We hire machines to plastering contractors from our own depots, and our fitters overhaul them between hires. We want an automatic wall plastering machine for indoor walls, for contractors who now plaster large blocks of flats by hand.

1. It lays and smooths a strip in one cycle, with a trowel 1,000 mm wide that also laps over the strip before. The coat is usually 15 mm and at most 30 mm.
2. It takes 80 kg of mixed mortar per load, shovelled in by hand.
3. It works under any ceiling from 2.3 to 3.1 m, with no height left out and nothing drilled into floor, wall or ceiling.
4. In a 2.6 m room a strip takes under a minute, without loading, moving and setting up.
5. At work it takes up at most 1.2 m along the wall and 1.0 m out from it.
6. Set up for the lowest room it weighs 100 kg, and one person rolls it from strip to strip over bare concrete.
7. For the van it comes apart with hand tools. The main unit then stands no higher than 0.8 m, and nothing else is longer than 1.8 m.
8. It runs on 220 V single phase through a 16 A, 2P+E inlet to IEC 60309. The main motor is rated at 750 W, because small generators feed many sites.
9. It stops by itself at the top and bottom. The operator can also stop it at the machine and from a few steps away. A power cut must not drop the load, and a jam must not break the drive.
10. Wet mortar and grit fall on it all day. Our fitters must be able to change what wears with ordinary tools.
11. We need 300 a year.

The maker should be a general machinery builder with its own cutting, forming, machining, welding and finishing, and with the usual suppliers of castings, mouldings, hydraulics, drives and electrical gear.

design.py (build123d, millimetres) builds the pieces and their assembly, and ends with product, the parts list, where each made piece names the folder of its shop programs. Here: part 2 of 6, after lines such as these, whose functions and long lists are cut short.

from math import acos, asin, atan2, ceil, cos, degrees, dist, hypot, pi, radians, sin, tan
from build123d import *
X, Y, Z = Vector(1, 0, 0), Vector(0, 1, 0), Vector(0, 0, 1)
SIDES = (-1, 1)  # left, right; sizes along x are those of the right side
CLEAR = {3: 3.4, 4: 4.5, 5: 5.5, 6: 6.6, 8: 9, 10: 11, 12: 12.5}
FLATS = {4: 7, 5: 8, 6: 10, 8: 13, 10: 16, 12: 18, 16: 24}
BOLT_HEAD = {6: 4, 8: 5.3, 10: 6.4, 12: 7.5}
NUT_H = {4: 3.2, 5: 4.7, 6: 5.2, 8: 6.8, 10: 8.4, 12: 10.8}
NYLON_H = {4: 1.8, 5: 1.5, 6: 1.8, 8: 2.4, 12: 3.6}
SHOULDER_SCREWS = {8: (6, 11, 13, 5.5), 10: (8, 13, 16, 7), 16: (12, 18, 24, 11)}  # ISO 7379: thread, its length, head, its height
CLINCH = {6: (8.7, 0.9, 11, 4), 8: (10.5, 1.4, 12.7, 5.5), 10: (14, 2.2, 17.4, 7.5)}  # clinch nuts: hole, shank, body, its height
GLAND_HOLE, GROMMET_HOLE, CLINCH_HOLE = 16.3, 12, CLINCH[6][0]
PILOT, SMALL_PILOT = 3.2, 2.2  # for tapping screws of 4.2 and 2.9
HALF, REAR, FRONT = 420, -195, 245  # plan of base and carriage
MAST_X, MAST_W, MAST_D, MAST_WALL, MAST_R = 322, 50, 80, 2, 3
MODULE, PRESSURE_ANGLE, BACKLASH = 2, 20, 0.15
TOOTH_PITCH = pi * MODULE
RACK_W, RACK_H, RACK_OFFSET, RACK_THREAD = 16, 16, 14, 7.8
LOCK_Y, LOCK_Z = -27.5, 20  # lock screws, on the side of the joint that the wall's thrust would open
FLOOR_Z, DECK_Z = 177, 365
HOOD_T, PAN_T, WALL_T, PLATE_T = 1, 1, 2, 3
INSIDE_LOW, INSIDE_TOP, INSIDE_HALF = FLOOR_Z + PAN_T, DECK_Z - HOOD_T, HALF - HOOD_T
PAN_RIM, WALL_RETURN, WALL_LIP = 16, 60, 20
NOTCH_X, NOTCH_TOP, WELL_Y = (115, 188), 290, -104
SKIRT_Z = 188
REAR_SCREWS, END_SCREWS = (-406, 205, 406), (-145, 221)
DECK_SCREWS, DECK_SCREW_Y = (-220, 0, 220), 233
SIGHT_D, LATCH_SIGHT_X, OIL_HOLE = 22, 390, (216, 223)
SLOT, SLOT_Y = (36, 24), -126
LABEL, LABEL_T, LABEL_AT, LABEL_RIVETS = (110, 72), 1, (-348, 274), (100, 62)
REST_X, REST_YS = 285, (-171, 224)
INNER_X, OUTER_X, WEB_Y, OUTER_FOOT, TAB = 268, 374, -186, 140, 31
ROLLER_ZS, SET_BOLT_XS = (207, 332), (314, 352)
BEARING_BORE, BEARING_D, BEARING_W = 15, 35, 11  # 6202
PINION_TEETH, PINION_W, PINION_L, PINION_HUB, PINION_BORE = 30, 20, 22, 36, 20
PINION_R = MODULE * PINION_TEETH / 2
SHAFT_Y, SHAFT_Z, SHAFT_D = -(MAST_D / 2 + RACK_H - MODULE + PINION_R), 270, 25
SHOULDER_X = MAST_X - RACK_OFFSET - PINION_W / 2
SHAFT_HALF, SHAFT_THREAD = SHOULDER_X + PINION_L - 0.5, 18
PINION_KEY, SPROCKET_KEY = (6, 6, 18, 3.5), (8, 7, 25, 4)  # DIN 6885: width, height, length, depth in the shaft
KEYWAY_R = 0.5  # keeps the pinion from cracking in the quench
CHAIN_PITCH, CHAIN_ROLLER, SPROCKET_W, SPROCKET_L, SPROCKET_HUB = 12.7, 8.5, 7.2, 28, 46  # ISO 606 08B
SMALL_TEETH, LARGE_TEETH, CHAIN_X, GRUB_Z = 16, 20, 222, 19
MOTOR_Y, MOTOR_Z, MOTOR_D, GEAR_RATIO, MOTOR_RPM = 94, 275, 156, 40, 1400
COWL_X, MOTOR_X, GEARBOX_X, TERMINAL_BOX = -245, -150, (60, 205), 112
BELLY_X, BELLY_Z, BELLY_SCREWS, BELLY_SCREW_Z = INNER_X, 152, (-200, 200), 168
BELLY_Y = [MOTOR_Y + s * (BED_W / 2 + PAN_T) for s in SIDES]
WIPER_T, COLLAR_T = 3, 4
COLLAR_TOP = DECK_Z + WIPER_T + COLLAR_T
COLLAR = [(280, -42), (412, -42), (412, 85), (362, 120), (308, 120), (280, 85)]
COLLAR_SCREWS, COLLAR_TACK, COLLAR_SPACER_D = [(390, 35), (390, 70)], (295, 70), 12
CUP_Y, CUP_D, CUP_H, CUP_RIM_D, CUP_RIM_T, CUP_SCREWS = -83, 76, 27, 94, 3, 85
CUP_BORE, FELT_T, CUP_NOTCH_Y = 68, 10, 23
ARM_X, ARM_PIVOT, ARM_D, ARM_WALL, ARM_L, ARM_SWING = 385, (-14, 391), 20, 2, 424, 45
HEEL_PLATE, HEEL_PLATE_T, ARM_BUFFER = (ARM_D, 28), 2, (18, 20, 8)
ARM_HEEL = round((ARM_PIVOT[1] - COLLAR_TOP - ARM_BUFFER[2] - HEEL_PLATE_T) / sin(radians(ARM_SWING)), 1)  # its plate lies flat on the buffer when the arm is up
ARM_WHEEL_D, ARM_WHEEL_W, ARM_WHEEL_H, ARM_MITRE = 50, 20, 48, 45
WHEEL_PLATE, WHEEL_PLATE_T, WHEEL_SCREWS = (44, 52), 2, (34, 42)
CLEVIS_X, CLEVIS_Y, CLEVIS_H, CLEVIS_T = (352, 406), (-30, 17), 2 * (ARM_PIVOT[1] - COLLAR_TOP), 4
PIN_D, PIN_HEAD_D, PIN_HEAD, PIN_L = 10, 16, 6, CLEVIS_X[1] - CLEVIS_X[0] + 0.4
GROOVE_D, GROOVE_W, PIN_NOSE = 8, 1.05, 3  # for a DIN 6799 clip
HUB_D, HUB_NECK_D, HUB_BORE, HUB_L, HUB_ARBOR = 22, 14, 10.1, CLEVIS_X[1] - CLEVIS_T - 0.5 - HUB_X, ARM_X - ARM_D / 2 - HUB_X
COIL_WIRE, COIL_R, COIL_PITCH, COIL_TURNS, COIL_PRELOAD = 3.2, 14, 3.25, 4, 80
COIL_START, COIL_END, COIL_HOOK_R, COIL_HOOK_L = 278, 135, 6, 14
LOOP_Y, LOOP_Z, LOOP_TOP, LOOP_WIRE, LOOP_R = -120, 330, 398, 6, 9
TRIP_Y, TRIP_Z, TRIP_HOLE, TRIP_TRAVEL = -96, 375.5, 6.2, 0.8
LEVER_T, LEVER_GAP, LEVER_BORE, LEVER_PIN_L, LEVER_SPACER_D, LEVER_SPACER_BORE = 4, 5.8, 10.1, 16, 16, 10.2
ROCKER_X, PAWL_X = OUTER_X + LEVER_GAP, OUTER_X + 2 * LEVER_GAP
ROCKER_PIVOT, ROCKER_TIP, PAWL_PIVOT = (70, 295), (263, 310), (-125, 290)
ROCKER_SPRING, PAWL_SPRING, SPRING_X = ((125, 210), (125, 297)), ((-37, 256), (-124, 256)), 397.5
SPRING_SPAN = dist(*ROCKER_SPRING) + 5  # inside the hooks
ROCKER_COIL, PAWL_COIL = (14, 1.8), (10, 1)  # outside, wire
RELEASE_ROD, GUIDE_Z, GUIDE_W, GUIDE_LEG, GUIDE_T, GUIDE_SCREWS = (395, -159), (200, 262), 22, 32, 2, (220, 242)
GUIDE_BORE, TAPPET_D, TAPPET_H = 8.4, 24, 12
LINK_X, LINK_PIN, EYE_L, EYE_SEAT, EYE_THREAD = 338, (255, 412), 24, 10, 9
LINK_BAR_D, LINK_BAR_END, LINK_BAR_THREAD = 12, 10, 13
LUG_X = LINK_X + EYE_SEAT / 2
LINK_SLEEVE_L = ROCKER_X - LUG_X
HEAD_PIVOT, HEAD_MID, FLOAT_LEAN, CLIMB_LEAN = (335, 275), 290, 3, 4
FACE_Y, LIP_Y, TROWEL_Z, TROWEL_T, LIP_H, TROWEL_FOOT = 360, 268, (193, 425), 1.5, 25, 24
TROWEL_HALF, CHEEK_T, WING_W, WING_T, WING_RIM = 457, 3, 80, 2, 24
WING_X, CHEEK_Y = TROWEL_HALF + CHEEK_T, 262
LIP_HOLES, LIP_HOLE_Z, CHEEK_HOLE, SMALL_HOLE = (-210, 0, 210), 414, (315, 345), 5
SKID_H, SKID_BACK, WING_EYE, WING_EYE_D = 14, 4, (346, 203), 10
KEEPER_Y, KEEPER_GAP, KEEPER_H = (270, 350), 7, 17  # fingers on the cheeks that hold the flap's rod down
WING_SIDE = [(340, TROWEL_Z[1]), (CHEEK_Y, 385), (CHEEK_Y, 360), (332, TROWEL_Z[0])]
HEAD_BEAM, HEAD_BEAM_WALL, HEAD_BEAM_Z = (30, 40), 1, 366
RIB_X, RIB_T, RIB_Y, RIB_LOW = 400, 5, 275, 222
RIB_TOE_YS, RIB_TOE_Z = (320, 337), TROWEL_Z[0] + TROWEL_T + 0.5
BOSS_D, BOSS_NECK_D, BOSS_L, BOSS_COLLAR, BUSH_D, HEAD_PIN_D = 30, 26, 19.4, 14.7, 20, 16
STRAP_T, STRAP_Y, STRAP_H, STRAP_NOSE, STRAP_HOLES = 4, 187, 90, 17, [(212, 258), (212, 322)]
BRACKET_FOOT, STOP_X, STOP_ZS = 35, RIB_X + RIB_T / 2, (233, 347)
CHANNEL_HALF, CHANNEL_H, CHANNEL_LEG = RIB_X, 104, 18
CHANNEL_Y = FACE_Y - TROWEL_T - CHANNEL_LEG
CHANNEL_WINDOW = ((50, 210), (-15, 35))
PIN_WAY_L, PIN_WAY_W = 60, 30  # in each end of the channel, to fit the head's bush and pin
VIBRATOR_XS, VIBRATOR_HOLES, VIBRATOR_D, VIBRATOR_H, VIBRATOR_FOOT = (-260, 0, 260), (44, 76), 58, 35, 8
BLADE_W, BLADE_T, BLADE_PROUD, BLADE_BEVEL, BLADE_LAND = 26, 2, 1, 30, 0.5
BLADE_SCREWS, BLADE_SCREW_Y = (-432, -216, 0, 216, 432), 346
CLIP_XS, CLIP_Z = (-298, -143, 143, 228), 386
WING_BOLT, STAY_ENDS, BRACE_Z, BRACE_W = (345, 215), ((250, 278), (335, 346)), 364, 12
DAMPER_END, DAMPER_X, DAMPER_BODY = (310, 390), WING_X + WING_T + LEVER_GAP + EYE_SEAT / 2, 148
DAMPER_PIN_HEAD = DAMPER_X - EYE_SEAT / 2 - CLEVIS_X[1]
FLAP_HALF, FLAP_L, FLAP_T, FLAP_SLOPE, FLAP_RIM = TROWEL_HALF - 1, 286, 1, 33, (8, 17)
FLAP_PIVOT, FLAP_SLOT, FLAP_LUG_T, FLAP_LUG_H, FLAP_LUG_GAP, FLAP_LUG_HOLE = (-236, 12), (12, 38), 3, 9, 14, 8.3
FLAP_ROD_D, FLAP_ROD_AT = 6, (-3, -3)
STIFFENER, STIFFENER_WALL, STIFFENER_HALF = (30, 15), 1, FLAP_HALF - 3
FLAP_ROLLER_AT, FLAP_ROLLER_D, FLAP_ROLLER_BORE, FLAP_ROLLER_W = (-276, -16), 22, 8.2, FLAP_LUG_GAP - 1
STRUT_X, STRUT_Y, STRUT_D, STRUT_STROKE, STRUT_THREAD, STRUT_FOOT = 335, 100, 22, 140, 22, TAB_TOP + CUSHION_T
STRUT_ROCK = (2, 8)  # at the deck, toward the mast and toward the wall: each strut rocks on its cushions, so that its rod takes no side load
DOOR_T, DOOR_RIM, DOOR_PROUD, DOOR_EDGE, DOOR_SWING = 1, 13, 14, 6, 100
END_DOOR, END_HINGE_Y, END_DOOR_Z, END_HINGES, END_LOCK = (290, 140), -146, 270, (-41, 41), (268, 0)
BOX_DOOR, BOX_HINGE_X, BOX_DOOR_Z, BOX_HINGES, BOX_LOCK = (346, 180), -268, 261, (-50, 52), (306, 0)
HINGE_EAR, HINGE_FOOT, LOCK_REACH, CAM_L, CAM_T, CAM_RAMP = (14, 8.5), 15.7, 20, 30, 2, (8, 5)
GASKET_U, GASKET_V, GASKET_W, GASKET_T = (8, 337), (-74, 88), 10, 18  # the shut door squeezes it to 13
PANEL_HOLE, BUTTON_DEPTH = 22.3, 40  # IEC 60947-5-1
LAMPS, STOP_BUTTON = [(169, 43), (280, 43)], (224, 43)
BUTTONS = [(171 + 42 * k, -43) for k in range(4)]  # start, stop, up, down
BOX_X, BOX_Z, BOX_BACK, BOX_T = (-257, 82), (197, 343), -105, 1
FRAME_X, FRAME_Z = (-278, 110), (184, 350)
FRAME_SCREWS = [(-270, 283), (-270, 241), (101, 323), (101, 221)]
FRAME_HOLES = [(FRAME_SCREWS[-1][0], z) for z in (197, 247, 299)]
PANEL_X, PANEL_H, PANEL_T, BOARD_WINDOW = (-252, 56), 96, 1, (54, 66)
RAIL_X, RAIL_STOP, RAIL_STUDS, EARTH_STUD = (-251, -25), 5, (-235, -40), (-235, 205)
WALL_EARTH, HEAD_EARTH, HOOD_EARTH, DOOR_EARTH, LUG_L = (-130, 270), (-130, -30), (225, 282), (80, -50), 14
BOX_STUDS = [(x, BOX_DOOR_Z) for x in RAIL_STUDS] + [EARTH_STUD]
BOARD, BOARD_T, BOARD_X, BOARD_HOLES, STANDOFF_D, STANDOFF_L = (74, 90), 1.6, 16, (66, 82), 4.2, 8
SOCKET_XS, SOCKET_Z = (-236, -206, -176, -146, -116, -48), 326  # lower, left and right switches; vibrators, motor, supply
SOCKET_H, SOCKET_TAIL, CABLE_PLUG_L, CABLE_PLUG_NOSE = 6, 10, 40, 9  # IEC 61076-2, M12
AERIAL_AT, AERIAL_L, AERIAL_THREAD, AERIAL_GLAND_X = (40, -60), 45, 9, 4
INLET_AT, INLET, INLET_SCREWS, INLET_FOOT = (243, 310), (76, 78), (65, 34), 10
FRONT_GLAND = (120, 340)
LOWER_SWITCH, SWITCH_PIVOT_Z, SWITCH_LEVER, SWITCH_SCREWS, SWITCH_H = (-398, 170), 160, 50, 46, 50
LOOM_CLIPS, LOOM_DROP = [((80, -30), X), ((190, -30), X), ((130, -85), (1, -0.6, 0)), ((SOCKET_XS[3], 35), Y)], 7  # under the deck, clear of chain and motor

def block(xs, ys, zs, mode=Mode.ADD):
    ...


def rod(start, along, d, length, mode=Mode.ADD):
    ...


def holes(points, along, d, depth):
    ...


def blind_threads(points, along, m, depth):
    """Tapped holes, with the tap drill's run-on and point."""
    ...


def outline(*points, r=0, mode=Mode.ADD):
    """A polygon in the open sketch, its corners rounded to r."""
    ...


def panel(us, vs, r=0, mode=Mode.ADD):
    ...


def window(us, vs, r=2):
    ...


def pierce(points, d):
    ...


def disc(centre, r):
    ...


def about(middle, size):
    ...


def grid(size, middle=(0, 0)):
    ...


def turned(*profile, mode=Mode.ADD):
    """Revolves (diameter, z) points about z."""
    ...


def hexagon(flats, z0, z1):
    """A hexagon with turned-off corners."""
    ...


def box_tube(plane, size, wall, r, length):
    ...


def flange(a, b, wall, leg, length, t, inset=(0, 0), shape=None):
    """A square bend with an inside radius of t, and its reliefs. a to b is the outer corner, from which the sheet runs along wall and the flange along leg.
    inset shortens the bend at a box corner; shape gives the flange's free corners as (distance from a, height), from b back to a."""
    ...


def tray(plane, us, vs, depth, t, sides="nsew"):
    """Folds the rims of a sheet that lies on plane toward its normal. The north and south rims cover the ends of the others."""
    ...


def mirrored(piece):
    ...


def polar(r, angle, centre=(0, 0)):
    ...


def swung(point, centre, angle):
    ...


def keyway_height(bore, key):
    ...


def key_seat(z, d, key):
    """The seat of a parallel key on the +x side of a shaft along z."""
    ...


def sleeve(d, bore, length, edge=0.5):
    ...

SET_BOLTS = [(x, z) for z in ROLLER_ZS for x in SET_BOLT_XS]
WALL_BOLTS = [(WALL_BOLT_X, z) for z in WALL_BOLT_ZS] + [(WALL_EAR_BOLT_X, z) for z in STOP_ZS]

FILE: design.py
# ---------------------------------------------------------------- lift drive

SHAFT_END = [(SHAFT_D, SHOULDER_X - 0.5), (SHAFT_D - 1, SHOULDER_X), (PINION_BORE - 0.02, SHOULDER_X), (PINION_BORE - 0.02, SHAFT_HALF - 1), (PINION_BORE - 2, SHAFT_HALF)]
SHAFT_KEYS = [(s * (SHOULDER_X + PINION_L / 2), PINION_BORE, PINION_KEY) for s in SIDES] + [(CHAIN_X - 2, SHAFT_D, SPROCKET_KEY)]
OUTPUT_KEY = (CHAIN_X + SPROCKET_L / 2 - 0.5, SHAFT_D, SPROCKET_KEY)


def make_cross_shaft():
    """All key seats lie in one line, which keeps the pinions in phase"""
    with BuildPart() as part:
        turned((0, -SHAFT_HALF), *[(d, -z) for d, z in SHAFT_END[::-1]], *SHAFT_END, (0, SHAFT_HALF))
        for seat in SHAFT_KEYS:
            key_seat(*seat)
        for s in SIDES:
            blind_threads([(0, 0, s * SHAFT_HALF)], Z * -s, 8, SHAFT_THREAD)
    return part.part


PINION_PROFILE = [(2 * (PINION_R + MODULE) - 2, 0), (2 * (PINION_R + MODULE), 1), (2 * (PINION_R + MODULE), PINION_W - 1), (2 * (PINION_R + MODULE) - 2, PINION_W), (PINION_HUB + 4, PINION_W), (PINION_HUB, PINION_L)]


def make_pinion():
    base, root, tip = PINION_R * cos(radians(PRESSURE_ANGLE)), PINION_R - 1.25 * MODULE, PINION_R + MODULE + 0.2

    def involute(r):
        return tan(acos(base / r)) - acos(base / r)

    def half_gap(r):
        return degrees((TOOTH_PITCH / 2 + BACKLASH) / (2 * PINION_R) + involute(max(r, base)) - involute(PINION_R))

    radii = [base + (tip - base) * k / 5 for k in range(6)]
    with BuildSketch() as gap:
        with BuildLine():
            for s in SIDES:
                Line(polar(root, s * half_gap(root)), polar(base, s * half_gap(base)))
                Spline(*[polar(r, s * half_gap(r)) for r in radii])
            for r in (root, tip):
                ThreePointArc(polar(r, -half_gap(r)), (r, 0), polar(r, half_gap(r)))
        make_face()
    with BuildPart() as part:
        turned((PINION_BORE, 0.6), (PINION_BORE + 1.2, 0), *PINION_PROFILE, (PINION_BORE, PINION_L))
        with BuildSketch():
            with PolarLocations(0, PINION_TEETH, 180 / PINION_TEETH):
                add(gap.sketch)
        extrude(amount=PINION_W, mode=Mode.SUBTRACT)
        with BuildSketch():
            panel((0, keyway_height(PINION_BORE, PINION_KEY)), about(0, PINION_KEY[0]), KEYWAY_R)
        extrude(amount=PINION_L, mode=Mode.SUBTRACT)
    return part.part


# ---------------------------------------------------------------- shell


def mast_ways():
    """Openings for both masts with their racks, in the open sketch. No finger passes them to the rollers."""
    for s in SIDES:
        window(about(s * MAST_X, MAST_W + 9), about(0, MAST_D + 6), 3)
        window(about(s * (MAST_X - RACK_OFFSET), RACK_W + 6), (-MAST_D / 2 - RACK_H - 3, 0))


def strut_way(x, gap, run_out=0):
    """The slot that a strut rocks in, in the open sketch."""
    half = STRUT_D / 2 + gap
    window(about(x, 2 * half), (STRUT_Y - STRUT_ROCK[0] - half, STRUT_Y + STRUT_ROCK[1] + half + run_out), STRUT_D / 2)


def make_hood():
    """Deck, rear wall and both end walls, folded from one sheet."""
    with BuildPart() as part:
        with BuildSketch(Plane.XY.offset(INSIDE_TOP)):
            panel((-HALF, HALF), (REAR, FRONT))
            mast_ways()
            pierce([(x, DECK_SCREW_Y) for x in DECK_SCREWS], CLEAR[4])
            for s in SIDES:
                window(about(s * ARM_X, SLOT[0]), about(SLOT_Y, SLOT[1]))
                strut_way(s * STRUT_X, 1)
                pierce([(s * ARM_X, TRIP_Y)], CLEAR[12])
                pierce([(s * x, y) for x, y in COLLAR_SCREWS], CLEAR[6])
                pierce([(s * COLLAR_TACK[0], COLLAR_TACK[1])], PILOT)
                pierce([(x, CUP_Y) for x in about(s * MAST_X, CUP_SCREWS)], SMALL_PILOT)
        extrude(amount=HOOD_T)
        tray(Plane((0, 0, DECK_Z), -X, -Z), (-HALF, HALF), (REAR, FRONT), DECK_Z - FLOOR_Z, HOOD_T, "sew")
        with BuildSketch(Plane.XZ.offset(-REAR)):
            panel((BOX_X[0] - 1, BOX_X[1] + 1), (BOX_Z[0] - 1, BOX_Z[1] + 1), 1)
            panel(NOTCH_X, (FLOOR_Z - 5, NOTCH_TOP), 2)
            for points, d in (
                ([(s * x, z) for s in SIDES for x, z in (*SET_BOLTS, (LATCH_SIGHT_X, ROLLER_ZS[1]))] + [INLET_AT], SIGHT_D),
                ([(x, SKIRT_Z) for x in REAR_SCREWS] + [(BOX_HINGE_X, z) for v in BOX_HINGES for z in about(BOX_DOOR_Z + v, 2 * HINGE_FOOT)], CLEAR[4]),
                (FRAME_SCREWS + grid(INLET_SCREWS, INLET_AT) + grid(LABEL_RIVETS, LABEL_AT), PILOT),
                ([HOOD_EARTH], 4),
            ):
                with Locations(*points):
                    Circle(d / 2)
        extrude(amount=-HOOD_T, mode=Mode.SUBTRACT)
        with BuildSketch(Plane.YZ.offset(-HALF), Plane.YZ.offset(INSIDE_HALF)):
            panel((END_HINGE_Y + 2 * DOOR_EDGE, END_HINGE_Y + END_LOCK[0] + LOCK_REACH), about(END_DOOR_Z, END_DOOR[1] - 16), 4)
            with Locations(*[(y, SKIRT_Z) for y in END_SCREWS]):
                Circle(CLEAR[4] / 2)
            with Locations(*[(END_HINGE_Y, z) for v in END_HINGES for z in about(END_DOOR_Z + v, 2 * HINGE_FOOT)]):
                Circle(SMALL_PILOT / 2)
        extrude(amount=HOOD_T, mode=Mode.SUBTRACT)
        holes([(-HALF, *p) for p in (*STRAP_HOLES, OIL_HOLE)], X, CLEAR[8], HOOD_T)
    return part.part


def make_front_wall():
    with BuildPart() as part:
        with BuildSketch(Plane.XZ.offset(-FRONT)):
            panel((-INSIDE_HALF, INSIDE_HALF), (INSIDE_LOW, INSIDE_TOP))
            pierce([FRONT_GLAND], GLAND_HOLE)
            pierce([WALL_EARTH], 4)
            pierce([(STOP_X, z) for _, z in STRAP_HOLES], CLEAR[8])
            for s in SIDES:
                window(about(s * (ROCKER_X + LEVER_T / 2), LEVER_T + 3), (ROCKER_TIP[1] - 26, ROCKER_TIP[1] + 13))
                pierce([(s * x, z) for x, z in WALL_BOLTS], CLEAR[6])
                pierce([(s * STOP_X, z) for z in STOP_ZS], CLEAR[8])
        extrude(amount=WALL_T)
        flange((DECK_SCREWS[0] - 15, FRONT, INSIDE_TOP), (DECK_SCREWS[-1] + 15, FRONT, INSIDE_TOP), -Z, -Y, WALL_LIP, WALL_T)
        holes([(x, DECK_SCREW_Y, INSIDE_TOP) for x in DECK_SCREWS], -Z, PILOT, WALL_T)
        for s in SIDES:
            flange((s * INSIDE_HALF, FRONT, INSIDE_LOW), (s * INSIDE_HALF, FRONT, INSIDE_TOP - 2), X * -s, -Y, WALL_RETURN, WALL_T)
            holes([(s * INSIDE_HALF, END_SCREWS[1], SKIRT_Z)], X * -s, PILOT, WALL_T)
        holes([(-INSIDE_HALF, *p) for p in STRAP_HOLES], X, CLINCH[8][0], WALL_T)
        holes([(-INSIDE_HALF, *OIL_HOLE)], X, CLEAR[8], WALL_T)
    return part.part


def make_floor_pan():
    back, corner = REAR + HOOD_T, 8
    with BuildPart() as part:
        with BuildSketch():
            panel((-INSIDE_HALF, INSIDE_HALF), (back, FRONT))
            mast_ways()
            window(about(0, 2 * BELLY_X - 6), BELLY_Y)
            window(NOTCH_X, (REAR - 5, WELL_Y), 1)
            window(about(LOWER_SWITCH[0], 26), about(LOWER_SWITCH[1], 30), 1)
            pierce([(LOWER_SWITCH[0], y) for y in about(LOWER_SWITCH[1], SWITCH_SCREWS)], PILOT)
            pierce([AERIAL_AT], CLEAR[12])
            for s in SIDES:
                pierce([(s * REST_X, y) for y in REST_YS], CLEAR[10])
                pierce([(s * STRUT_X, STRUT_Y), (s * RELEASE_ROD[0], RELEASE_ROD[1])], CLEAR[8])
        extrude(amount=PAN_T)
        for xs in ((corner - INSIDE_HALF - 1, NOTCH_X[0] - corner), (NOTCH_X[1] + corner, INSIDE_HALF - corner + 1)):
            flange((xs[0], back, 0), (xs[1], back, 0), Y, Z, PAN_RIM, PAN_T)
        holes([(x, back, SKIRT_Z - FLOOR_Z) for x in REAR_SCREWS], Y, PILOT, PAN_T)
        for s in SIDES:
            flange((s * INSIDE_HALF, back + corner, 0), (s * INSIDE_HALF, LOWER_SWITCH[1] - 25, 0), X * -s, Z, PAN_RIM, PAN_T)
            holes([(s * INSIDE_HALF, END_SCREWS[0], SKIRT_Z - FLOOR_Z)], X * -s, PILOT, PAN_T)
    return part.part


def make_belly_cover():
    with BuildPart() as part:
        with BuildSketch():
            panel((-BELLY_X, BELLY_X), BELLY_Y)
            with Locations((COWL_X + 35, MOTOR_Y), (0, MOTOR_Y)):
                with GridLocations(12, 1, 7, 1):
                    SlotOverall(90, 6, rotation=90, mode=Mode.SUBTRACT)  # the motor's air, in and out
        extrude(amount=PAN_T)
        tray(Plane.XY, (-BELLY_X, BELLY_X), BELLY_Y, FLOOR_Z - BELLY_Z, PAN_T)
        for y, way in zip(BELLY_Y, (Y, -Y)):
            holes([(x, y, BELLY_SCREW_Z - BELLY_Z) for x in BELLY_SCREWS], way, CLEAR[6], PAN_T)
    return part.part


def make_pedal_well():
    """Lines the notch that passes over the pump."""
    x, back, front, top = NOTCH_X[1] + PAN_T, REAR + HOOD_T + 0.5, WELL_Y + PAN_T, NOTCH_TOP + PAN_T
    with BuildPart() as part:
        with BuildSketch(Plane.YZ.offset(NOTCH_X[1])):
            panel((back, front), (INSIDE_LOW, top))
        extrude(amount=PAN_T)
        flange((x, front, INSIDE_LOW), (x, front, top), -Y, -X, x - NOTCH_X[0], PAN_T, (0, 2 * PAN_T + 1.5))
        flange((x, back, top), (x, front - 1.5, top), -Z, -X, x - NOTCH_X[0], PAN_T, (0, 2 * PAN_T))
    return part.part


def make_well_side():
    with BuildPart() as part:
        with BuildSketch(Plane.YZ):
            panel((REAR + HOOD_T + 0.5, WELL_Y + PAN_T), (INSIDE_LOW, NOTCH_TOP + PAN_T))
        extrude(amount=-PAN_T)
    return part.part


def door(size, hinges, lock, openings=()):
    us, vs = (DOOR_EDGE, DOOR_EDGE + size[0]), about(0, size[1])
    with BuildPart() as part:
        with BuildSketch():
            panel(us, vs)
            pierce([lock], GLAND_HOLE)
            pierce([(HINGE_EAR[0], v) for h in hinges for v in about(h, 2 * HINGE_EAR[1])], SMALL_PILOT)
            for points, d in openings:
                pierce(points, d)
        extrude(amount=-DOOR_T)
        tray(Plane((0, 0, 0), X, -Z), us, vs, DOOR_RIM, DOOR_T)
    return part.part


def make_end_door():
    return door(END_DOOR, END_HINGES, END_LOCK)


def make_control_door():
    return door(BOX_DOOR, BOX_HINGES, BOX_LOCK, [([*LAMPS, STOP_BUTTON, *BUTTONS], PANEL_HOLE), ([DOOR_EARTH], 4)])


def make_control_box():
    back = Plane.XZ.offset(-BOX_BACK)
    with BuildPart() as part:
        with BuildSketch(back):
            panel(BOX_X, BOX_Z)
            pierce([(x, SOCKET_Z) for x in (*SOCKET_XS, AERIAL_GLAND_X)], GLAND_HOLE)
            pierce(BOX_STUDS, 4)
        extrude(amount=BOX_T)
        tray(back, BOX_X, BOX_Z, BOX_BACK - REAR, BOX_T)
    return part.part


def make_box_frame():
    with BuildPart() as part:
        with BuildSketch(Plane.XZ):
            panel(FRAME_X, FRAME_Z, 2)
            window((PANEL_X[0] - 1, BOX_HINGE_X + BOX_LOCK[0] + LOCK_REACH), (BOX_Z[0] + BOX_T, BOX_Z[1] - BOX_T))
            pierce(FRAME_SCREWS + FRAME_HOLES, CLEAR[4])
            pierce([(BOX_HINGE_X, z) for v in BOX_HINGES for z in about(BOX_DOOR_Z + v, 2 * HINGE_FOOT)], SMALL_PILOT)
        extrude(amount=HOOD_T)
    return part.part


def make_switchgear_plate():
    with BuildPart() as part:
        with BuildSketch():
            panel(PANEL_X, about(0, PANEL_H), 3)
            window(about(BOARD_X, BOARD_WINDOW[0]), about(0, BOARD_WINDOW[1]), 10)
            pierce([(x, 0) for x in RAIL_STUDS], CLEAR[4])
            pierce(grid(BOARD_HOLES, (BOARD_X, 0)), STANDOFF_D)
        extrude(amount=-PANEL_T)
    return part.part


def make_relay_board():
    """Radio receiver with relays for stop, up, down and the vibrators"""
    with BuildPart() as part:
        with BuildSketch():
            Rectangle(*BOARD)
            pierce(grid(BOARD_HOLES), 3.2)
        extrude(amount=BOARD_T)
    return part.part


def make_rating_plate():
    with BuildPart() as part:
        with BuildSketch():
            RectangleRounded(*LABEL, 2)
            pierce(grid(LABEL_RIVETS), PILOT)
        extrude(amount=LABEL_T)
    return part.part


# ---------------------------------------------------------------- deck fittings and wheel arms


def collar(t, gap, screw_hole):
    """A plate round the front and sides of a mast, with notches for the heads of the lock screws and for the strut."""
    with BuildPart() as part:
        with BuildSketch():
            outline(*COLLAR, r=4)
            window(about(MAST_X, MAST_W + 2 * gap), (-MAST_D, MAST_D / 2 + gap), MAST_R)
            window((MAST_X, MAST_X + MAST_W / 2 + 4), about(LOCK_Y, 14), 1)
            strut_way(STRUT_X, 0.25, STRUT_D)
            pierce(COLLAR_SCREWS, screw_hole)
            pierce([COLLAR_TACK], CLEAR[4])
        extrude(amount=t / 2, both=True)
    return part.part


def make_collar():
    return collar(COLLAR_T, 2, CLEAR[6])


def make_wiper():
    return collar(WIPER_T, 0.2, COLLAR_SPACER_D)


CUP_PROFILE = [(CUP_RIM_D, 0), (CUP_RIM_D, CUP_RIM_T), (CUP_D, CUP_RIM_T), (CUP_D, CUP_H - 1), (CUP_D - 2, CUP_H)]


def make_oiler_cup():
    with BuildPart() as part:
        turned((0, 2 * FELT_T), (CUP_BORE, 2 * FELT_T), (CUP_BORE, 0), *CUP_PROFILE, (0, CUP_H))
        with BuildSketch():
            panel(about(0, MAST_W), (CUP_NOTCH_Y, CUP_RIM_D))
            with GridLocations(CUP_SCREWS, 1, 2, 1):
                Circle(CLEAR[3] / 2)
        extrude(amount=CUP_H, mode=Mode.SUBTRACT)
    return part.part


def make_oil_felt():
    """Presses on the tips of the rack's teeth, and oils them"""
    with BuildPart() as part:
        with BuildSketch():
            Circle(CUP_BORE / 2 - 0.5)
            window((-CUP_BORE, RACK_W / 2 - RACK_OFFSET + 0.3), (-MAST_D / 2 - RACK_H - CUP_Y + 0.3, CUP_BORE), 0.5)
        extrude(amount=FELT_T / 2, both=True)
    return part.part


def make_arm_clevis():
    """Drawn about the arm's axis."""
    back, front = (y - ARM_PIVOT[0] for y in CLEVIS_Y)
    with BuildPart() as part:
        with BuildSketch(Plane.XZ.offset(-front)):
            panel(CLEVIS_X, about(0, CLEVIS_H))
        extrude(amount=CLEVIS_T)
        for x, way in zip(CLEVIS_X, (X, -X)):
            flange((x, front, -CLEVIS_H / 2), (x, front, CLEVIS_H / 2), way, -Y, front - back, CLEVIS_T)
            holes([(x, 0, 0)], way, PIN_D + 0.2, CLEVIS_T)
    return part.part


def make_arm_tube():
    with BuildPart() as part:
        with BuildSketch(Plane.XZ.offset(-ARM_HEEL - ARM_D)):
            Circle(ARM_D / 2)
            pierce([(0, 0)], ARM_D - 2 * ARM_WALL)
        extrude(amount=ARM_HEEL + ARM_L + 2 * ARM_D)
        split(bisect_by=Plane((0, ARM_HEEL, 0), X, (0, *polar(1, 90 + ARM_SWING))), keep=Keep.TOP)
        split(bisect_by=Plane((0, -ARM_L, 0), X, (0, *polar(1, 180 - ARM_MITRE))), keep=Keep.BOTTOM)
        holes([(-ARM_D / 2, 0, 0)], X, HUB_NECK_D, ARM_D)
        holes([(0, TRIP_Y - ARM_PIVOT[0], -ARM_D / 2)], Z, TRIP_HOLE, ARM_D)
    return part.part


def make_wheel_plate():
    with BuildPart() as part:
        with BuildSketch():
            RectangleRounded(*WHEEL_PLATE, 4)
            pierce(grid(WHEEL_SCREWS), CLEAR[4])
        extrude(amount=-WHEEL_PLATE_T)
    return part.part


def make_heel_plate():
    """Closes the arm's short end, and lands on the buffer"""
    with BuildPart() as part:
        with BuildSketch():
            RectangleRounded(*HEEL_PLATE, 2)
        extrude(amount=-HEEL_PLATE_T)
    return part.part


def make_arm_buffer():
    """Lies in the clevis, against its back, and stops the arm as it springs up"""
    with BuildPart() as part:
        with BuildSketch():
            RectangleRounded(*ARM_BUFFER[:2], 2)
        extrude(amount=ARM_BUFFER[2])
    return part.part


HUB_PROFILE = [(HUB_D - 1, 0), (HUB_D, 0.5), (HUB_D, HUB_ARBOR), (HUB_NECK_D - 0.1, HUB_ARBOR), (HUB_NECK_D - 0.1, HUB_L - 0.5), (HUB_NECK_D - 1.1, HUB_L)]


def make_arm_hub():
    with BuildPart() as part:
        turned((HUB_BORE, 0), *HUB_PROFILE, (HUB_BORE, HUB_L))
    return part.part


def make_arm_loop():
    """Presses the rocker down, and is caught by the pawl."""
    half, height = (ARM_D + LOOP_WIRE) / 2, LOOP_TOP - LOOP_Z
    with BuildPart() as part:
        with BuildLine():
            FilletPolyline((-half, 0, height), (-half, 0, 0), (half, 0, 0), (half, 0, height), radius=LOOP_R)
        with BuildSketch(Plane.XY.offset(height)):
            disc((-half, 0), LOOP_WIRE / 2)
        sweep()
    return part.part


COIL_ANGLE = 360 * COIL_TURNS + (COIL_END - COIL_START) % 360
COIL_W = COIL_PITCH * COIL_ANGLE / 360
COIL_FOOT_L = (ARM_PIVOT[1] - COLLAR_TOP - COIL_WIRE / 2 + polar(COIL_R, COIL_START)[1]) / cos(radians(COIL_START))

COIL_LEG_L = -((ARM_D + COIL_WIRE) / 2 + polar(COIL_R, COIL_END)[1]) / cos(radians(COIL_END))
COIL_FOOT = polar(COIL_FOOT_L, COIL_START - 90, polar(COIL_R, COIL_START))
COIL_HOOK = polar(COIL_LEG_L, COIL_END + 90, polar(COIL_R, COIL_END))
COIL_TIP = COIL_W + COIL_HOOK_R + COIL_HOOK_L


def make_arm_spring_right():
    """Torsion spring about x: one leg stands on the collar, the other is hooked under the arm. The coils are drawn as a ring"""
    with BuildPart() as part:
        with BuildSketch(Plane.YZ.offset(-COIL_WIRE / 2 - 0.05)):
            Circle(COIL_R + COIL_WIRE / 2 + 0.05)
            pierce([(0, 0)], 2 * COIL_R - COIL_WIRE - 0.1)
        extrude(amount=COIL_W + COIL_WIRE + 0.1)
        rod((0, *COIL_FOOT), (0, *polar(1, COIL_START + 90)), COIL_WIRE, COIL_FOOT_L)
        with BuildLine():
            FilletPolyline((COIL_W, *polar(COIL_R, COIL_END)), (COIL_W, *COIL_HOOK), (COIL_TIP, *COIL_HOOK), radius=COIL_HOOK_R)
        with BuildSketch(Plane((COIL_W, *polar(COIL_R, COIL_END)), X, (0, *polar(1, COIL_END + 90)))):
            Circle(COIL_WIRE / 2)
        sweep()
    return part.part


def make_arm_spring_left():
    return mirrored(make_arm_spring_right())


def journal(length):
    """From a pin's head to its tip, with the groove for the clip."""
    groove = [(PIN_D, length), (GROOVE_D, length), (GROOVE_D, length + GROOVE_W), (PIN_D, length + GROOVE_W)]
    return [(PIN_HEAD_D, 0), (PIN_D, 0), *groove, (PIN_D, length + PIN_NOSE - 0.5), (PIN_D - 1, length + PIN_NOSE), (0, length + PIN_NOSE)]


def make_arm_pin():
    with BuildPart() as part:
        turned((0, -PIN_HEAD), (PIN_HEAD_D - 2, -PIN_HEAD), (PIN_HEAD_D, 1 - PIN_HEAD), *journal(PIN_L))
    return part.part


def make_damper_pin():
    """The right arm's pin. Its long head carries the damper."""
    with BuildPart() as part:
        turned(*[(d, -DAMPER_PIN_HEAD - z) for d, z in journal(EYE_SEAT)[::-1]], *journal(PIN_L))
    return part.part


# ---------------------------------------------------------------- trip linkage


def make_rocker():
    (y, z), (tip_y, tip_z), pad = ROCKER_PIVOT, ROCKER_TIP, LOOP_Z - LOOP_WIRE / 2
    with BuildPart() as part:
        with BuildSketch(Plane.YZ):
            outline((LOOP_Y - 12, pad), (LOOP_Y + 12, pad), (LOOP_Y + 60, pad - 10), (y, z + 16), (tip_y, tip_z + 9), (tip_y, tip_z - 9), (y, z - 16), (LOOP_Y + 60, pad - 27), (LOOP_Y - 12, pad - 12))
            disc(ROCKER_TIP, 9)
            pierce([ROCKER_PIVOT], LEVER_BORE)
            pierce([ROCKER_TIP], CLEAR[6])
            pierce([ROCKER_SPRING[1]], 5)
        extrude(amount=LEVER_T / 2, both=True)
    return part.part


def make_pawl():
    """Its hook is square to the line from the pivot, so the loop's pull doesn't open it. The release rod lifts its tail.
    The pivot lies under the loop, so that hook and rocker pinch the wire and don't bend its legs."""
    y, z = PAWL_PIVOT
    reach, aim = hypot(LOOP_Y - y, LOOP_Z - z) + LOOP_WIRE / 2 + 0.1, degrees(atan2(LOOP_Z - z, LOOP_Y - y))
    hook = [(0, 8), (reach - 16, -3.5), (reach, -3.5), (reach, 3), (reach + 2, 3), (reach + 8, -4), (reach + 5, -12), (reach - 18, -13), (0, -8)]
    toe_y, toe_z = RELEASE_ROD[1], GUIDE_Z[1] + TAPPET_H
    with BuildPart() as part:
        with BuildSketch(Plane.YZ):
            disc(PAWL_PIVOT, 10)
            outline(*[swung((y + u, z + v), PAWL_PIVOT, aim) for u, v in hook])
            SlotCenterPoint(((y + toe_y) / 2, (z + toe_z + 5) / 2), PAWL_PIVOT, 10)
            SlotCenterPoint(((y + PAWL_SPRING[1][0]) / 2, (z + PAWL_SPRING[1][1]) / 2), PAWL_PIVOT, 13)
            pierce([PAWL_PIVOT], LEVER_BORE)
            pierce([PAWL_SPRING[1]], 5)
        extrude(amount=LEVER_T / 2, both=True)
    return part.part


def make_lever_spacer():
    return sleeve(LEVER_SPACER_D, LEVER_SPACER_BORE, LEVER_GAP)


def make_rod_guide():
    with BuildPart() as part:
        with BuildSketch(Plane.YZ):
            panel(about(0, GUIDE_W), GUIDE_Z)
            pierce([(0, z) for z in GUIDE_SCREWS], CLEAR[5])
        extrude(amount=GUIDE_T)
        for z, way in zip(GUIDE_Z, (Z, -Z)):
            flange((0, -GUIDE_W / 2, z), (0, GUIDE_W / 2, z), way, X, GUIDE_LEG, GUIDE_T)
            holes([(RELEASE_ROD[0] - OUTER_X, 0, z)], way, GUIDE_BORE, GUIDE_T)
    return part.part


def make_tappet():
    return sleeve(TAPPET_D, 8, TAPPET_H)


LINK_BAR_PROFILE = [(LINK_BAR_D, LUG_X - EYE_SEAT), (LINK_BAR_END, LUG_X - EYE_SEAT), (LINK_BAR_END, ROCKER_X - 0.4), (LINK_BAR_END - 0.8, ROCKER_X)]


def make_link_bar():
    """Ties the rockers' tips together and carries both links, so that these can't twist the rockers."""
    with BuildPart() as part:
        turned((0, -ROCKER_X), *[(d, -z) for d, z in LINK_BAR_PROFILE[::-1]], *LINK_BAR_PROFILE, (0, ROCKER_X))
        for s in SIDES:
            blind_threads([(0, 0, s * ROCKER_X)], Z * -s, 6, LINK_BAR_THREAD)
    return part.part


def make_link_sleeve():
    return sleeve(LEVER_SPACER_D, LEVER_SPACER_BORE, LINK_SLEEVE_L)


def coil_spring(outer, wire, length):
    """The coils are drawn as a tube"""
    return sleeve(outer, outer - 2 * wire, length, 0)


def hooked_spring(outer, wire):
    """An extension spring at its fitted length, with the eyes of its hooks."""
    length = SPRING_SPAN + wire
    with BuildPart() as part:
        add(coil_spring(outer, wire, length))
        holes([(0, -outer / 2, z) for z in about(length / 2, dist(*ROCKER_SPRING))], Y, 5.2, outer)
    return part.part


def make_rocker_spring():
    return hooked_spring(*ROCKER_COIL)


def make_pawl_spring():
    return hooked_spring(*PAWL_COIL)


# ---------------------------------------------------------------- plastering head


def head_bearer(back):
    """The side view of the plates that carry the head, in the open sketch."""
    (y, z), (low, high) = HEAD_PIVOT, about(HEAD_MID, STRAP_H)
    outline((back, low), (y - 10, low), (y + STRAP_NOSE, z - 12), (y + STRAP_NOSE, z + 12), (y - 10, high), (back, high))
    pierce([HEAD_PIVOT], CLEAR[12])


def make_head_strap():
    with BuildPart() as part:
        with BuildSketch(Plane.YZ) as side:
            head_bearer(STRAP_Y)
            fillet(side.vertices().group_by(Axis.X)[0], 14)
            pierce(STRAP_HOLES, CLEAR[8])
        extrude(amount=-STRAP_T)
    return part.part


def make_head_bracket():
    low, high = about(HEAD_MID, STRAP_H)
    with BuildPart() as part:
        with BuildSketch(Plane.YZ):
            head_bearer(FRONT)
        extrude(amount=STRAP_T)
        flange((STRAP_T, FRONT, low), (STRAP_T, FRONT, high), Y, -X, BRACKET_FOOT, STRAP_T)
        holes([(STOP_X - HALF, FRONT, z) for _, z in STRAP_HOLES], Y, CLEAR[8], STRAP_T)
    return part.part


def make_trowel():
    """Face plate and mortar shelf in one sheet."""
    low, high = TROWEL_Z
    with BuildPart() as part:
        with BuildSketch(Plane.XZ.offset(-FACE_Y)):
            panel((-TROWEL_HALF, TROWEL_HALF), TROWEL_Z)
        extrude(amount=TROWEL_T)
        flange((-TROWEL_HALF, FACE_Y, high), (TROWEL_HALF, FACE_Y, high), -Z, -Y, FACE_Y - LIP_Y, TROWEL_T)
        flange((-TROWEL_HALF, LIP_Y, high), (TROWEL_HALF, LIP_Y, high), Y, -Z, LIP_H, TROWEL_T)
        flange((-TROWEL_HALF, FACE_Y, low), (TROWEL_HALF, FACE_Y, low), Z, -Y, TROWEL_FOOT, TROWEL_T)
        holes([(x, BLADE_SCREW_Y, low) for x in BLADE_SCREWS], Z, CLEAR[5], TROWEL_T)
        holes([(x, LIP_Y, LIP_HOLE_Z) for x in LIP_HOLES], Y, SMALL_HOLE, TROWEL_T)
    return part.part


def make_blade():
    """Drawn from its edge. Slots take up the wear"""
    bevel = (BLADE_T - BLADE_LAND) / tan(radians(BLADE_BEVEL))
    with BuildPart() as part:
        with BuildSketch(Plane.YZ):
            outline((0, 0), (0, BLADE_LAND), (-bevel, BLADE_T), (-BLADE_W, BLADE_T), (-BLADE_W, 0))
        extrude(amount=TROWEL_HALF - 1, both=True)
        with BuildSketch():
            with Locations(*[(x, BLADE_SCREW_Y - FACE_Y - BLADE_PROUD) for x in BLADE_SCREWS]):
                SlotOverall(CLEAR[5] + 3, CLEAR[5], rotation=90)
        extrude(amount=BLADE_T, mode=Mode.SUBTRACT)
    return part.part


def keeper():
    """The corners of a cheek's finger, from the end of its slot round to the trowel's face."""
    (tip, root), shelf = KEEPER_Y, TROWEL_Z[1]
    under, top = shelf + KEEPER_GAP, shelf + KEEPER_H
    return [(root, shelf), (root, under), (tip, under), (tip, under + 5), (FACE_Y - SKID_BACK, top), (FACE_Y, shelf - 2 * TROWEL_T)]


def make_cheek_left():
    low, high = TROWEL_Z
    with BuildPart() as part:
        with BuildSketch(Plane.YZ):
            outline(*keeper(), (FACE_Y, low), (FACE_Y - SKID_BACK, low - 18), (FACE_Y - 32, low - 18), (FACE_Y - 42, low + 6), (CHEEK_Y, low + 30), (CHEEK_Y, high), r=2)
            pierce([CHEEK_HOLE], SMALL_HOLE)
        extrude(amount=-CHEEK_T)
    return part.part


def make_cheek_right():
    low, (y, z) = TROWEL_Z[0], STAY_ENDS[0]
    with BuildPart() as part:
        with BuildSketch(Plane.YZ):
            skid = [(FACE_Y - WING_RIM, low - SKID_H), (FACE_Y - SKID_BACK, low - SKID_H), (FACE_Y, low)]
            outline(*keeper()[::-1], *WING_SIDE[:2], (CHEEK_Y, z + 58), (y - 15, z + 38), (y - 15, z - 16), (y + 45, z - 16), WING_SIDE[-1], *skid, r=2)
            pierce([STAY_ENDS[0]], CLEAR[6])
            with Locations(WING_BOLT):
                SlotOverall(CLEAR[6] + 4, CLEAR[6], mode=Mode.SUBTRACT)
            pierce([DAMPER_END], CLEAR[8])
            pierce([STAY_ENDS[1]], 20)
        extrude(amount=CHEEK_T)
    return part.part


def make_wing():
    """Laps over the last strip. The turnbuckle sets it flush with the trowel."""
    low, high = TROWEL_Z
    with BuildPart() as part:
        with BuildSketch(Plane.XZ.offset(-FACE_Y)):
            panel((0, WING_W), TROWEL_Z)
        extrude(amount=WING_T)
        skid = [(4 - SKID_H, WING_RIM), (-SKID_H, WING_RIM - 4), (-SKID_H, 2 * WING_T + SKID_BACK), (0, 2 * WING_T + 2)]
        flange((WING_W, FACE_Y, low), (WING_W, FACE_Y, high), -X, -Y, WING_RIM, WING_T, shape=[(high - low, WING_RIM), *skid])
        flange((0, FACE_Y, low), (0, FACE_Y, high), X, -Y, FACE_Y - CHEEK_Y, WING_T, shape=[(z - low, FACE_Y - y) for y, z in WING_SIDE])
        holes([(0, *WING_BOLT), (0, *STAY_ENDS[1])], X, CLEAR[6], WING_T)
        holes([(WING_W, *WING_EYE)], -X, WING_EYE_D, WING_T)
        holes([(0, *DAMPER_END)], X, 8.2, WING_T)
    return part.part


def make_wing_brace():
    back, reach = FACE_Y - WING_T, WING_W - 3 * WING_T
    with BuildPart() as part:
        with BuildSketch():
            outline((0, CHEEK_Y + 4), (0, CHEEK_Y + 4 + BRACE_W * 1.5), (reach - BRACE_W * 1.5, back), (reach - 3, back))
        extrude(amount=CHEEK_T)
    return part.part


def make_head_beam():
    with BuildPart() as part:
        box_tube(Plane.YZ.offset(-TROWEL_HALF), HEAD_BEAM, HEAD_BEAM_WALL, MAST_R, 2 * TROWEL_HALF)
        holes([(x, -HEAD_BEAM[0] / 2, 0) for x in CLIP_XS], Y, PILOT, HEAD_BEAM_WALL)
    return part.part


def make_head_rib():
    """Its toe is welded to the trowel's foot"""
    front, (root, toe) = FACE_Y - TROWEL_T, RIB_TOE_YS
    with BuildPart() as part:
        with BuildSketch(Plane.YZ):
            outline((RIB_Y, RIB_LOW), (root, RIB_LOW), (toe, RIB_TOE_Z), (front, RIB_TOE_Z), (front, HEAD_BEAM_Z), (RIB_Y, HEAD_BEAM_Z), r=2)
            window((RIB_Y + 14, RIB_Y + 36), (RIB_LOW + 20, HEAD_BEAM_Z - 20), 8)
            window((HEAD_PIVOT[0] - 11, CHANNEL_Y - 3), (HEAD_PIVOT[1] + 26, HEAD_BEAM_Z - 20), 6)
            pierce([HEAD_PIVOT], BOSS_NECK_D + 0.2)
        extrude(amount=RIB_T / 2, both=True)
    return part.part


BOSS_PROFILE = [(BOSS_D - 1, 0), (BOSS_D, 0.5), (BOSS_D, BOSS_COLLAR), (BOSS_NECK_D, BOSS_COLLAR), (BOSS_NECK_D, BOSS_L - 0.5), (BOSS_NECK_D - 1, BOSS_L)]


def make_pivot_boss():
    with BuildPart() as part:
        turned((BUSH_D, 0), *BOSS_PROFILE, (BUSH_D + 1, BOSS_L), (BUSH_D, BOSS_L - 0.5))
    return part.part


VIBRATOR_STUDS = [p for x in VIBRATOR_XS for p in grid(VIBRATOR_HOLES, (x, 0))]


def make_backing_channel():
    """Carries the vibrators from rib to rib"""
    with BuildPart() as part:
        with BuildSketch():
            Rectangle(2 * CHANNEL_HALF, CHANNEL_H)
            pierce(VIBRATOR_STUDS, 6)
            pierce([HEAD_EARTH], 4)
            for s in SIDES:
                window([s * x for x in CHANNEL_WINDOW[0]], CHANNEL_WINDOW[1], 12)
                window(about(s * CHANNEL_HALF, 2 * PIN_WAY_L), about(HEAD_PIVOT[1] - HEAD_MID, PIN_WAY_W), 12)
        extrude(amount=-TROWEL_T)
        for s in SIDES:
            flange((-CHANNEL_HALF, s * CHANNEL_H / 2, 0), (CHANNEL_HALF, s * CHANNEL_H / 2, 0), Y * -s, -Z, CHANNEL_LEG, TROWEL_T)
    return part.part


def make_flap():
    """The mortar is heaped on it against the wall. Its ends are open, since the ceiling presses it down to the height of the cheeks."""
    with BuildPart() as part:
        with BuildSketch():
            panel((-FLAP_HALF, FLAP_HALF), (-FLAP_L, 0))
            for s in SIDES:
                window(about(s * STRUT_X, FLAP_SLOT[0]), about(FLAP_PIVOT[0] + 6, FLAP_SLOT[1]), 3)
        extrude(amount=FLAP_T)
        for s in SIDES:
            flange((s * FLAP_HALF, 0, 0), (s * FLAP_HALF, -FLAP_L, 0), X * -s, Z, FLAP_RIM[1], FLAP_T, shape=[(FLAP_L, FLAP_RIM[1]), (FLAP_L - 100, FLAP_RIM[1]), (0, FLAP_RIM[0])])
    return part.part


def make_flap_rod():
    """Stiffens the flap's lower edge and slides on the trowel. Its ends run under the cheeks' fingers, so the ceiling can't tip the flap open."""
    with BuildPart() as part:
        rod((-WING_X, 0, 0), X, FLAP_ROD_D, 2 * WING_X)
    return part.part


def make_flap_stiffener():
    with BuildPart() as part:
        box_tube(Plane.YZ.offset(-STIFFENER_HALF), STIFFENER, STIFFENER_WALL, 2 * STIFFENER_WALL, 2 * STIFFENER_HALF)
    return part.part


def make_flap_lug():
    """Its heel is welded to the stiffener."""
    foot, heel = FLAP_T - FLAP_PIVOT[1], STIFFENER[0] - FLAP_L - FLAP_PIVOT[0]
    with BuildPart() as part:
        with BuildSketch(Plane.YZ) as side:
            outline((heel, foot), (28, foot), (6, FLAP_LUG_H), (-10, FLAP_LUG_H), (heel, 0))
            fillet(side.vertices().group_by(Axis.Y)[-1], 6)
            pierce([(0, 0)], FLAP_LUG_HOLE)
        extrude(amount=FLAP_LUG_T / 2, both=True)
    return part.part


def make_roller_lug():
    """Stands under the flap's stiffener, from one of its walls to the other"""
    foot, back = -FLAP_ROLLER_AT[1], -FLAP_L - FLAP_ROLLER_AT[0]
    with BuildPart() as part:
        with BuildSketch(Plane.YZ):
            Circle(FLAP_LUG_H)
            outline((-FLAP_LUG_H, 0), polar(FLAP_LUG_H, -30), (back + STIFFENER[0], foot), (-FLAP_LUG_H, foot))
            pierce([(0, 0)], FLAP_LUG_HOLE)
        extrude(amount=FLAP_LUG_T / 2, both=True)
    return part.part


def make_flap_roller():
    """Runs on the wall side of a mast, beside its holes, and takes the mortar's thrust off the strut"""
    return sleeve(FLAP_ROLLER_D, FLAP_ROLLER_BORE, FLAP_ROLLER_W)


def make_link_lug():
    y, z = LINK_PIN
    with BuildPart() as part:
        with BuildSketch(Plane.YZ):
            disc(LINK_PIN, 9)
            panel((y, LIP_Y), about(z, 18))
            pierce([LINK_PIN], 6.2)
        extrude(amount=LEVER_T / 2, both=True)
    return part.part


# ---------------------------------------------------------------- standard parts


def shank(d, length, start=0):
    turned((0, start), (d, start), (d, start - length + 0.5), (d - 1, start - length), (0, start - length))


def key_socket(flats, top, depth):
    with BuildSketch(Plane.XY.offset(top)) as socket:
        RegularPolygon(flats / 2, 6, major_radius=False)
    extrude(socket.sketch, -depth, mode=Mode.SUBTRACT)


def make_cap_screw(m, length):
    head, key = {5: (8.5, 4), 6: (10, 5), 8: (13, 6)}[m]
    with BuildPart() as part:
        turned((0, 0), (head, 0), (head, 0.9 * m), (0.9 * head, m), (0, m))
        shank(m, length)
        key_socket(key, m, 0.55 * m)
    return part.part


def make_button_screw(m, length):
    head, key = {5: (9.5, 3), 6: (10.5, 4), 8: (14, 5), 10: (17.5, 6)}[m]
    with BuildPart() as part:
        turned((0, 0), (head, 0), (head, 0.1 * m), (0.85 * head, 0.32 * m), (0.5 * head, 0.55 * m), (0, 0.55 * m))
        shank(m, length)
        key_socket(key, 0.55 * m, 0.35 * m)
    return part.part


def make_pan_screw(d, length, tapping=False):
    head, high = {2.9: (5.5, 2.4), 3: (5.6, 2.4), 4: (8, 3.1), 4.2: (8, 3.4)}[d]
    with BuildPart() as part:
        turned((0, 0), (head, 0), (head, 0.5 * high), (0.65 * head, high), (0, high))
        if tapping:
            turned((0, 0), (d, 0), (d, 0.8 * d - length), (0.2 * d, -length), (0, -length))
        else:
            shank(d, length)
        with Locations(Pos(0, 0, high), Pos(0, 0, high) * Rot(0, 0, 90)):
            Box(head / 2, d / 5, high, mode=Mode.SUBTRACT)
    return part.part


def make_hex_bolt(m, length):
    with BuildPart() as part:
        hexagon(FLATS[m], 0, BOLT_HEAD[m])
        shank(m, length)
    return part.part


def make_set_screw(m, length):
    with BuildPart() as part:
        shank(m, length)
        key_socket(m / 2, 0, m / 2)
    return part.part


def make_shoulder_screw(d, length):
    """ISO 7379, drawn from the end of its shoulder."""
    m, thread, head, high = SHOULDER_SCREWS[d]
    with BuildPart() as part:
        turned((0, 0), (d - 0.03, 0), (d - 0.03, length), (head, length), (head, length + high - 0.6), (head - 1.2, length + high), (0, length + high))
        shank(m, thread)
        key_socket(d / 2, length + high, high / 2)
    return part.part


def make_nut(m, high=None, nylon=False):
    high = high or NUT_H[m]
    with BuildPart() as part:
        hexagon(FLATS[m], 0, high)
        if nylon:
            top = high + NYLON_H[m]
            turned((0, high), (0.94 * FLATS[m], high), (0.8 * FLATS[m], top), (0, top))
        Hole(m / 2)
    return part.part


def make_clinch_nut(m=6):
    hole, grip, body, high = CLINCH[m]
    with BuildPart() as part:
        turned((m, -grip), (hole, -grip), (hole, 0), (body, 0), (body, high), (m, high))
    return part.part


def make_pin_clip():
    with BuildPart() as part:
        with BuildSketch():
            Circle(GROOVE_D)
            pierce([(0, 0)], GROOVE_D)
            window((0, GROOVE_D), about(0, GROOVE_D - 1), 0)
        extrude(amount=1)
    return part.part


def make_washer(bore, d, t):
    return sleeve(d, bore, t, 0)


def make_pin(d, z0, z1):
    with BuildPart() as part:
        rod((0, 0, z0), Z, d, z1 - z0)
    return part.part


def make_rivet(grip):
    with BuildPart() as part:
        turned((0, 1.8), (3.4, 1.3), (5.3, 0), (3, 0), (3, -grip), (5.3, -grip), (3.4, -grip - 1.3), (0, -grip - 1.8))
    return part.part


def make_key(d, key):
    with BuildPart() as part:
        with BuildSketch(Plane.YZ.offset(d / 2 - key[3])):
            SlotOverall(key[2], key[0], rotation=90)
        extrude(amount=key[1])
    return part.part


def make_bearing_inner():
    with BuildPart() as part:
        turned((BEARING_BORE + 1.2, 0), (21.4, 0), (21.4, BEARING_W), (BEARING_BORE + 1.2, BEARING_W), (BEARING_BORE, BEARING_W - 0.6), (BEARING_BORE, 0.6))
    return part.part


def make_bearing_outer():
    return sleeve(BEARING_D, 21.6, BEARING_W, 0.6)


def make_gland():
    with BuildPart() as part:
        hexagon(19, 0, 3.5)
        turned((0, -8), (16, -8), (16, 5.5), (21.2, 5.5), (21.2, 19), (15.2, 25), (0, 25))
        Hole(4.5)
    return part.part


def make_panel_socket():
    with BuildPart() as part:
        hexagon(19, 0, SOCKET_H - 2)
        turned((0, -SOCKET_TAIL), (16, -SOCKET_TAIL), (16, SOCKET_H), (0, SOCKET_H))
        holes([(0, 0, SOCKET_H)], -Z, 12, CABLE_PLUG_NOSE + 1)
    return part.part


def make_cable_plug():
    """Its key and contacts aren't drawn"""
    with BuildPart() as part:
        turned((0, 0), (15, 0), (15, CABLE_PLUG_L - 8), (11, CABLE_PLUG_L), (0, CABLE_PLUG_L))
        shank(12, CABLE_PLUG_NOSE)
    return part.part


def make_aerial():
    with BuildPart() as part:
        turned((0, 0), (19, 0), (19, 4), (12, 8), (10, AERIAL_L - 2), (7, AERIAL_L), (0, AERIAL_L))
        shank(12, AERIAL_THREAD)
    return part.part


def make_grommet():
    with BuildPart() as part:
        turned((7, -2), (13, -2), (14, 0), (GROMMET_HOLE, 0), (GROMMET_HOLE, PLATE_T), (14, PLATE_T), (13, PLATE_T + 2), (7, PLATE_T + 2))
    return part.part


def make_cable_clip():
    with BuildPart() as part:
        block((-5, 5), (-12, 5), (0, 1.5))
        rod((-5, -11, 5), X, 9.8, 10)
        holes([(-5, -11, 5)], X, 7, 10)
        holes([(0, 0, 0)], Z, CLEAR[4], 1.5)
    return part.part


def make_loom_clip():
    with BuildPart() as part:
        block((-10, 10), (-10, 10), (0, 1.5))
        rod((-5, 0, LOOM_DROP), X, 12, 10)
        holes([(-5, 0, LOOM_DROP)], X, 9, 10)
    return part.part


def make_door_gasket():
    """Drawn at its free height."""
    with BuildPart() as part:
        with BuildSketch():
            panel(GASKET_U, GASKET_V, GASKET_W + 2)
            window(*[(low + GASKET_W, high - GASKET_W) for low, high in (GASKET_U, GASKET_V)])
        extrude(amount=-GASKET_T)
    return part.part
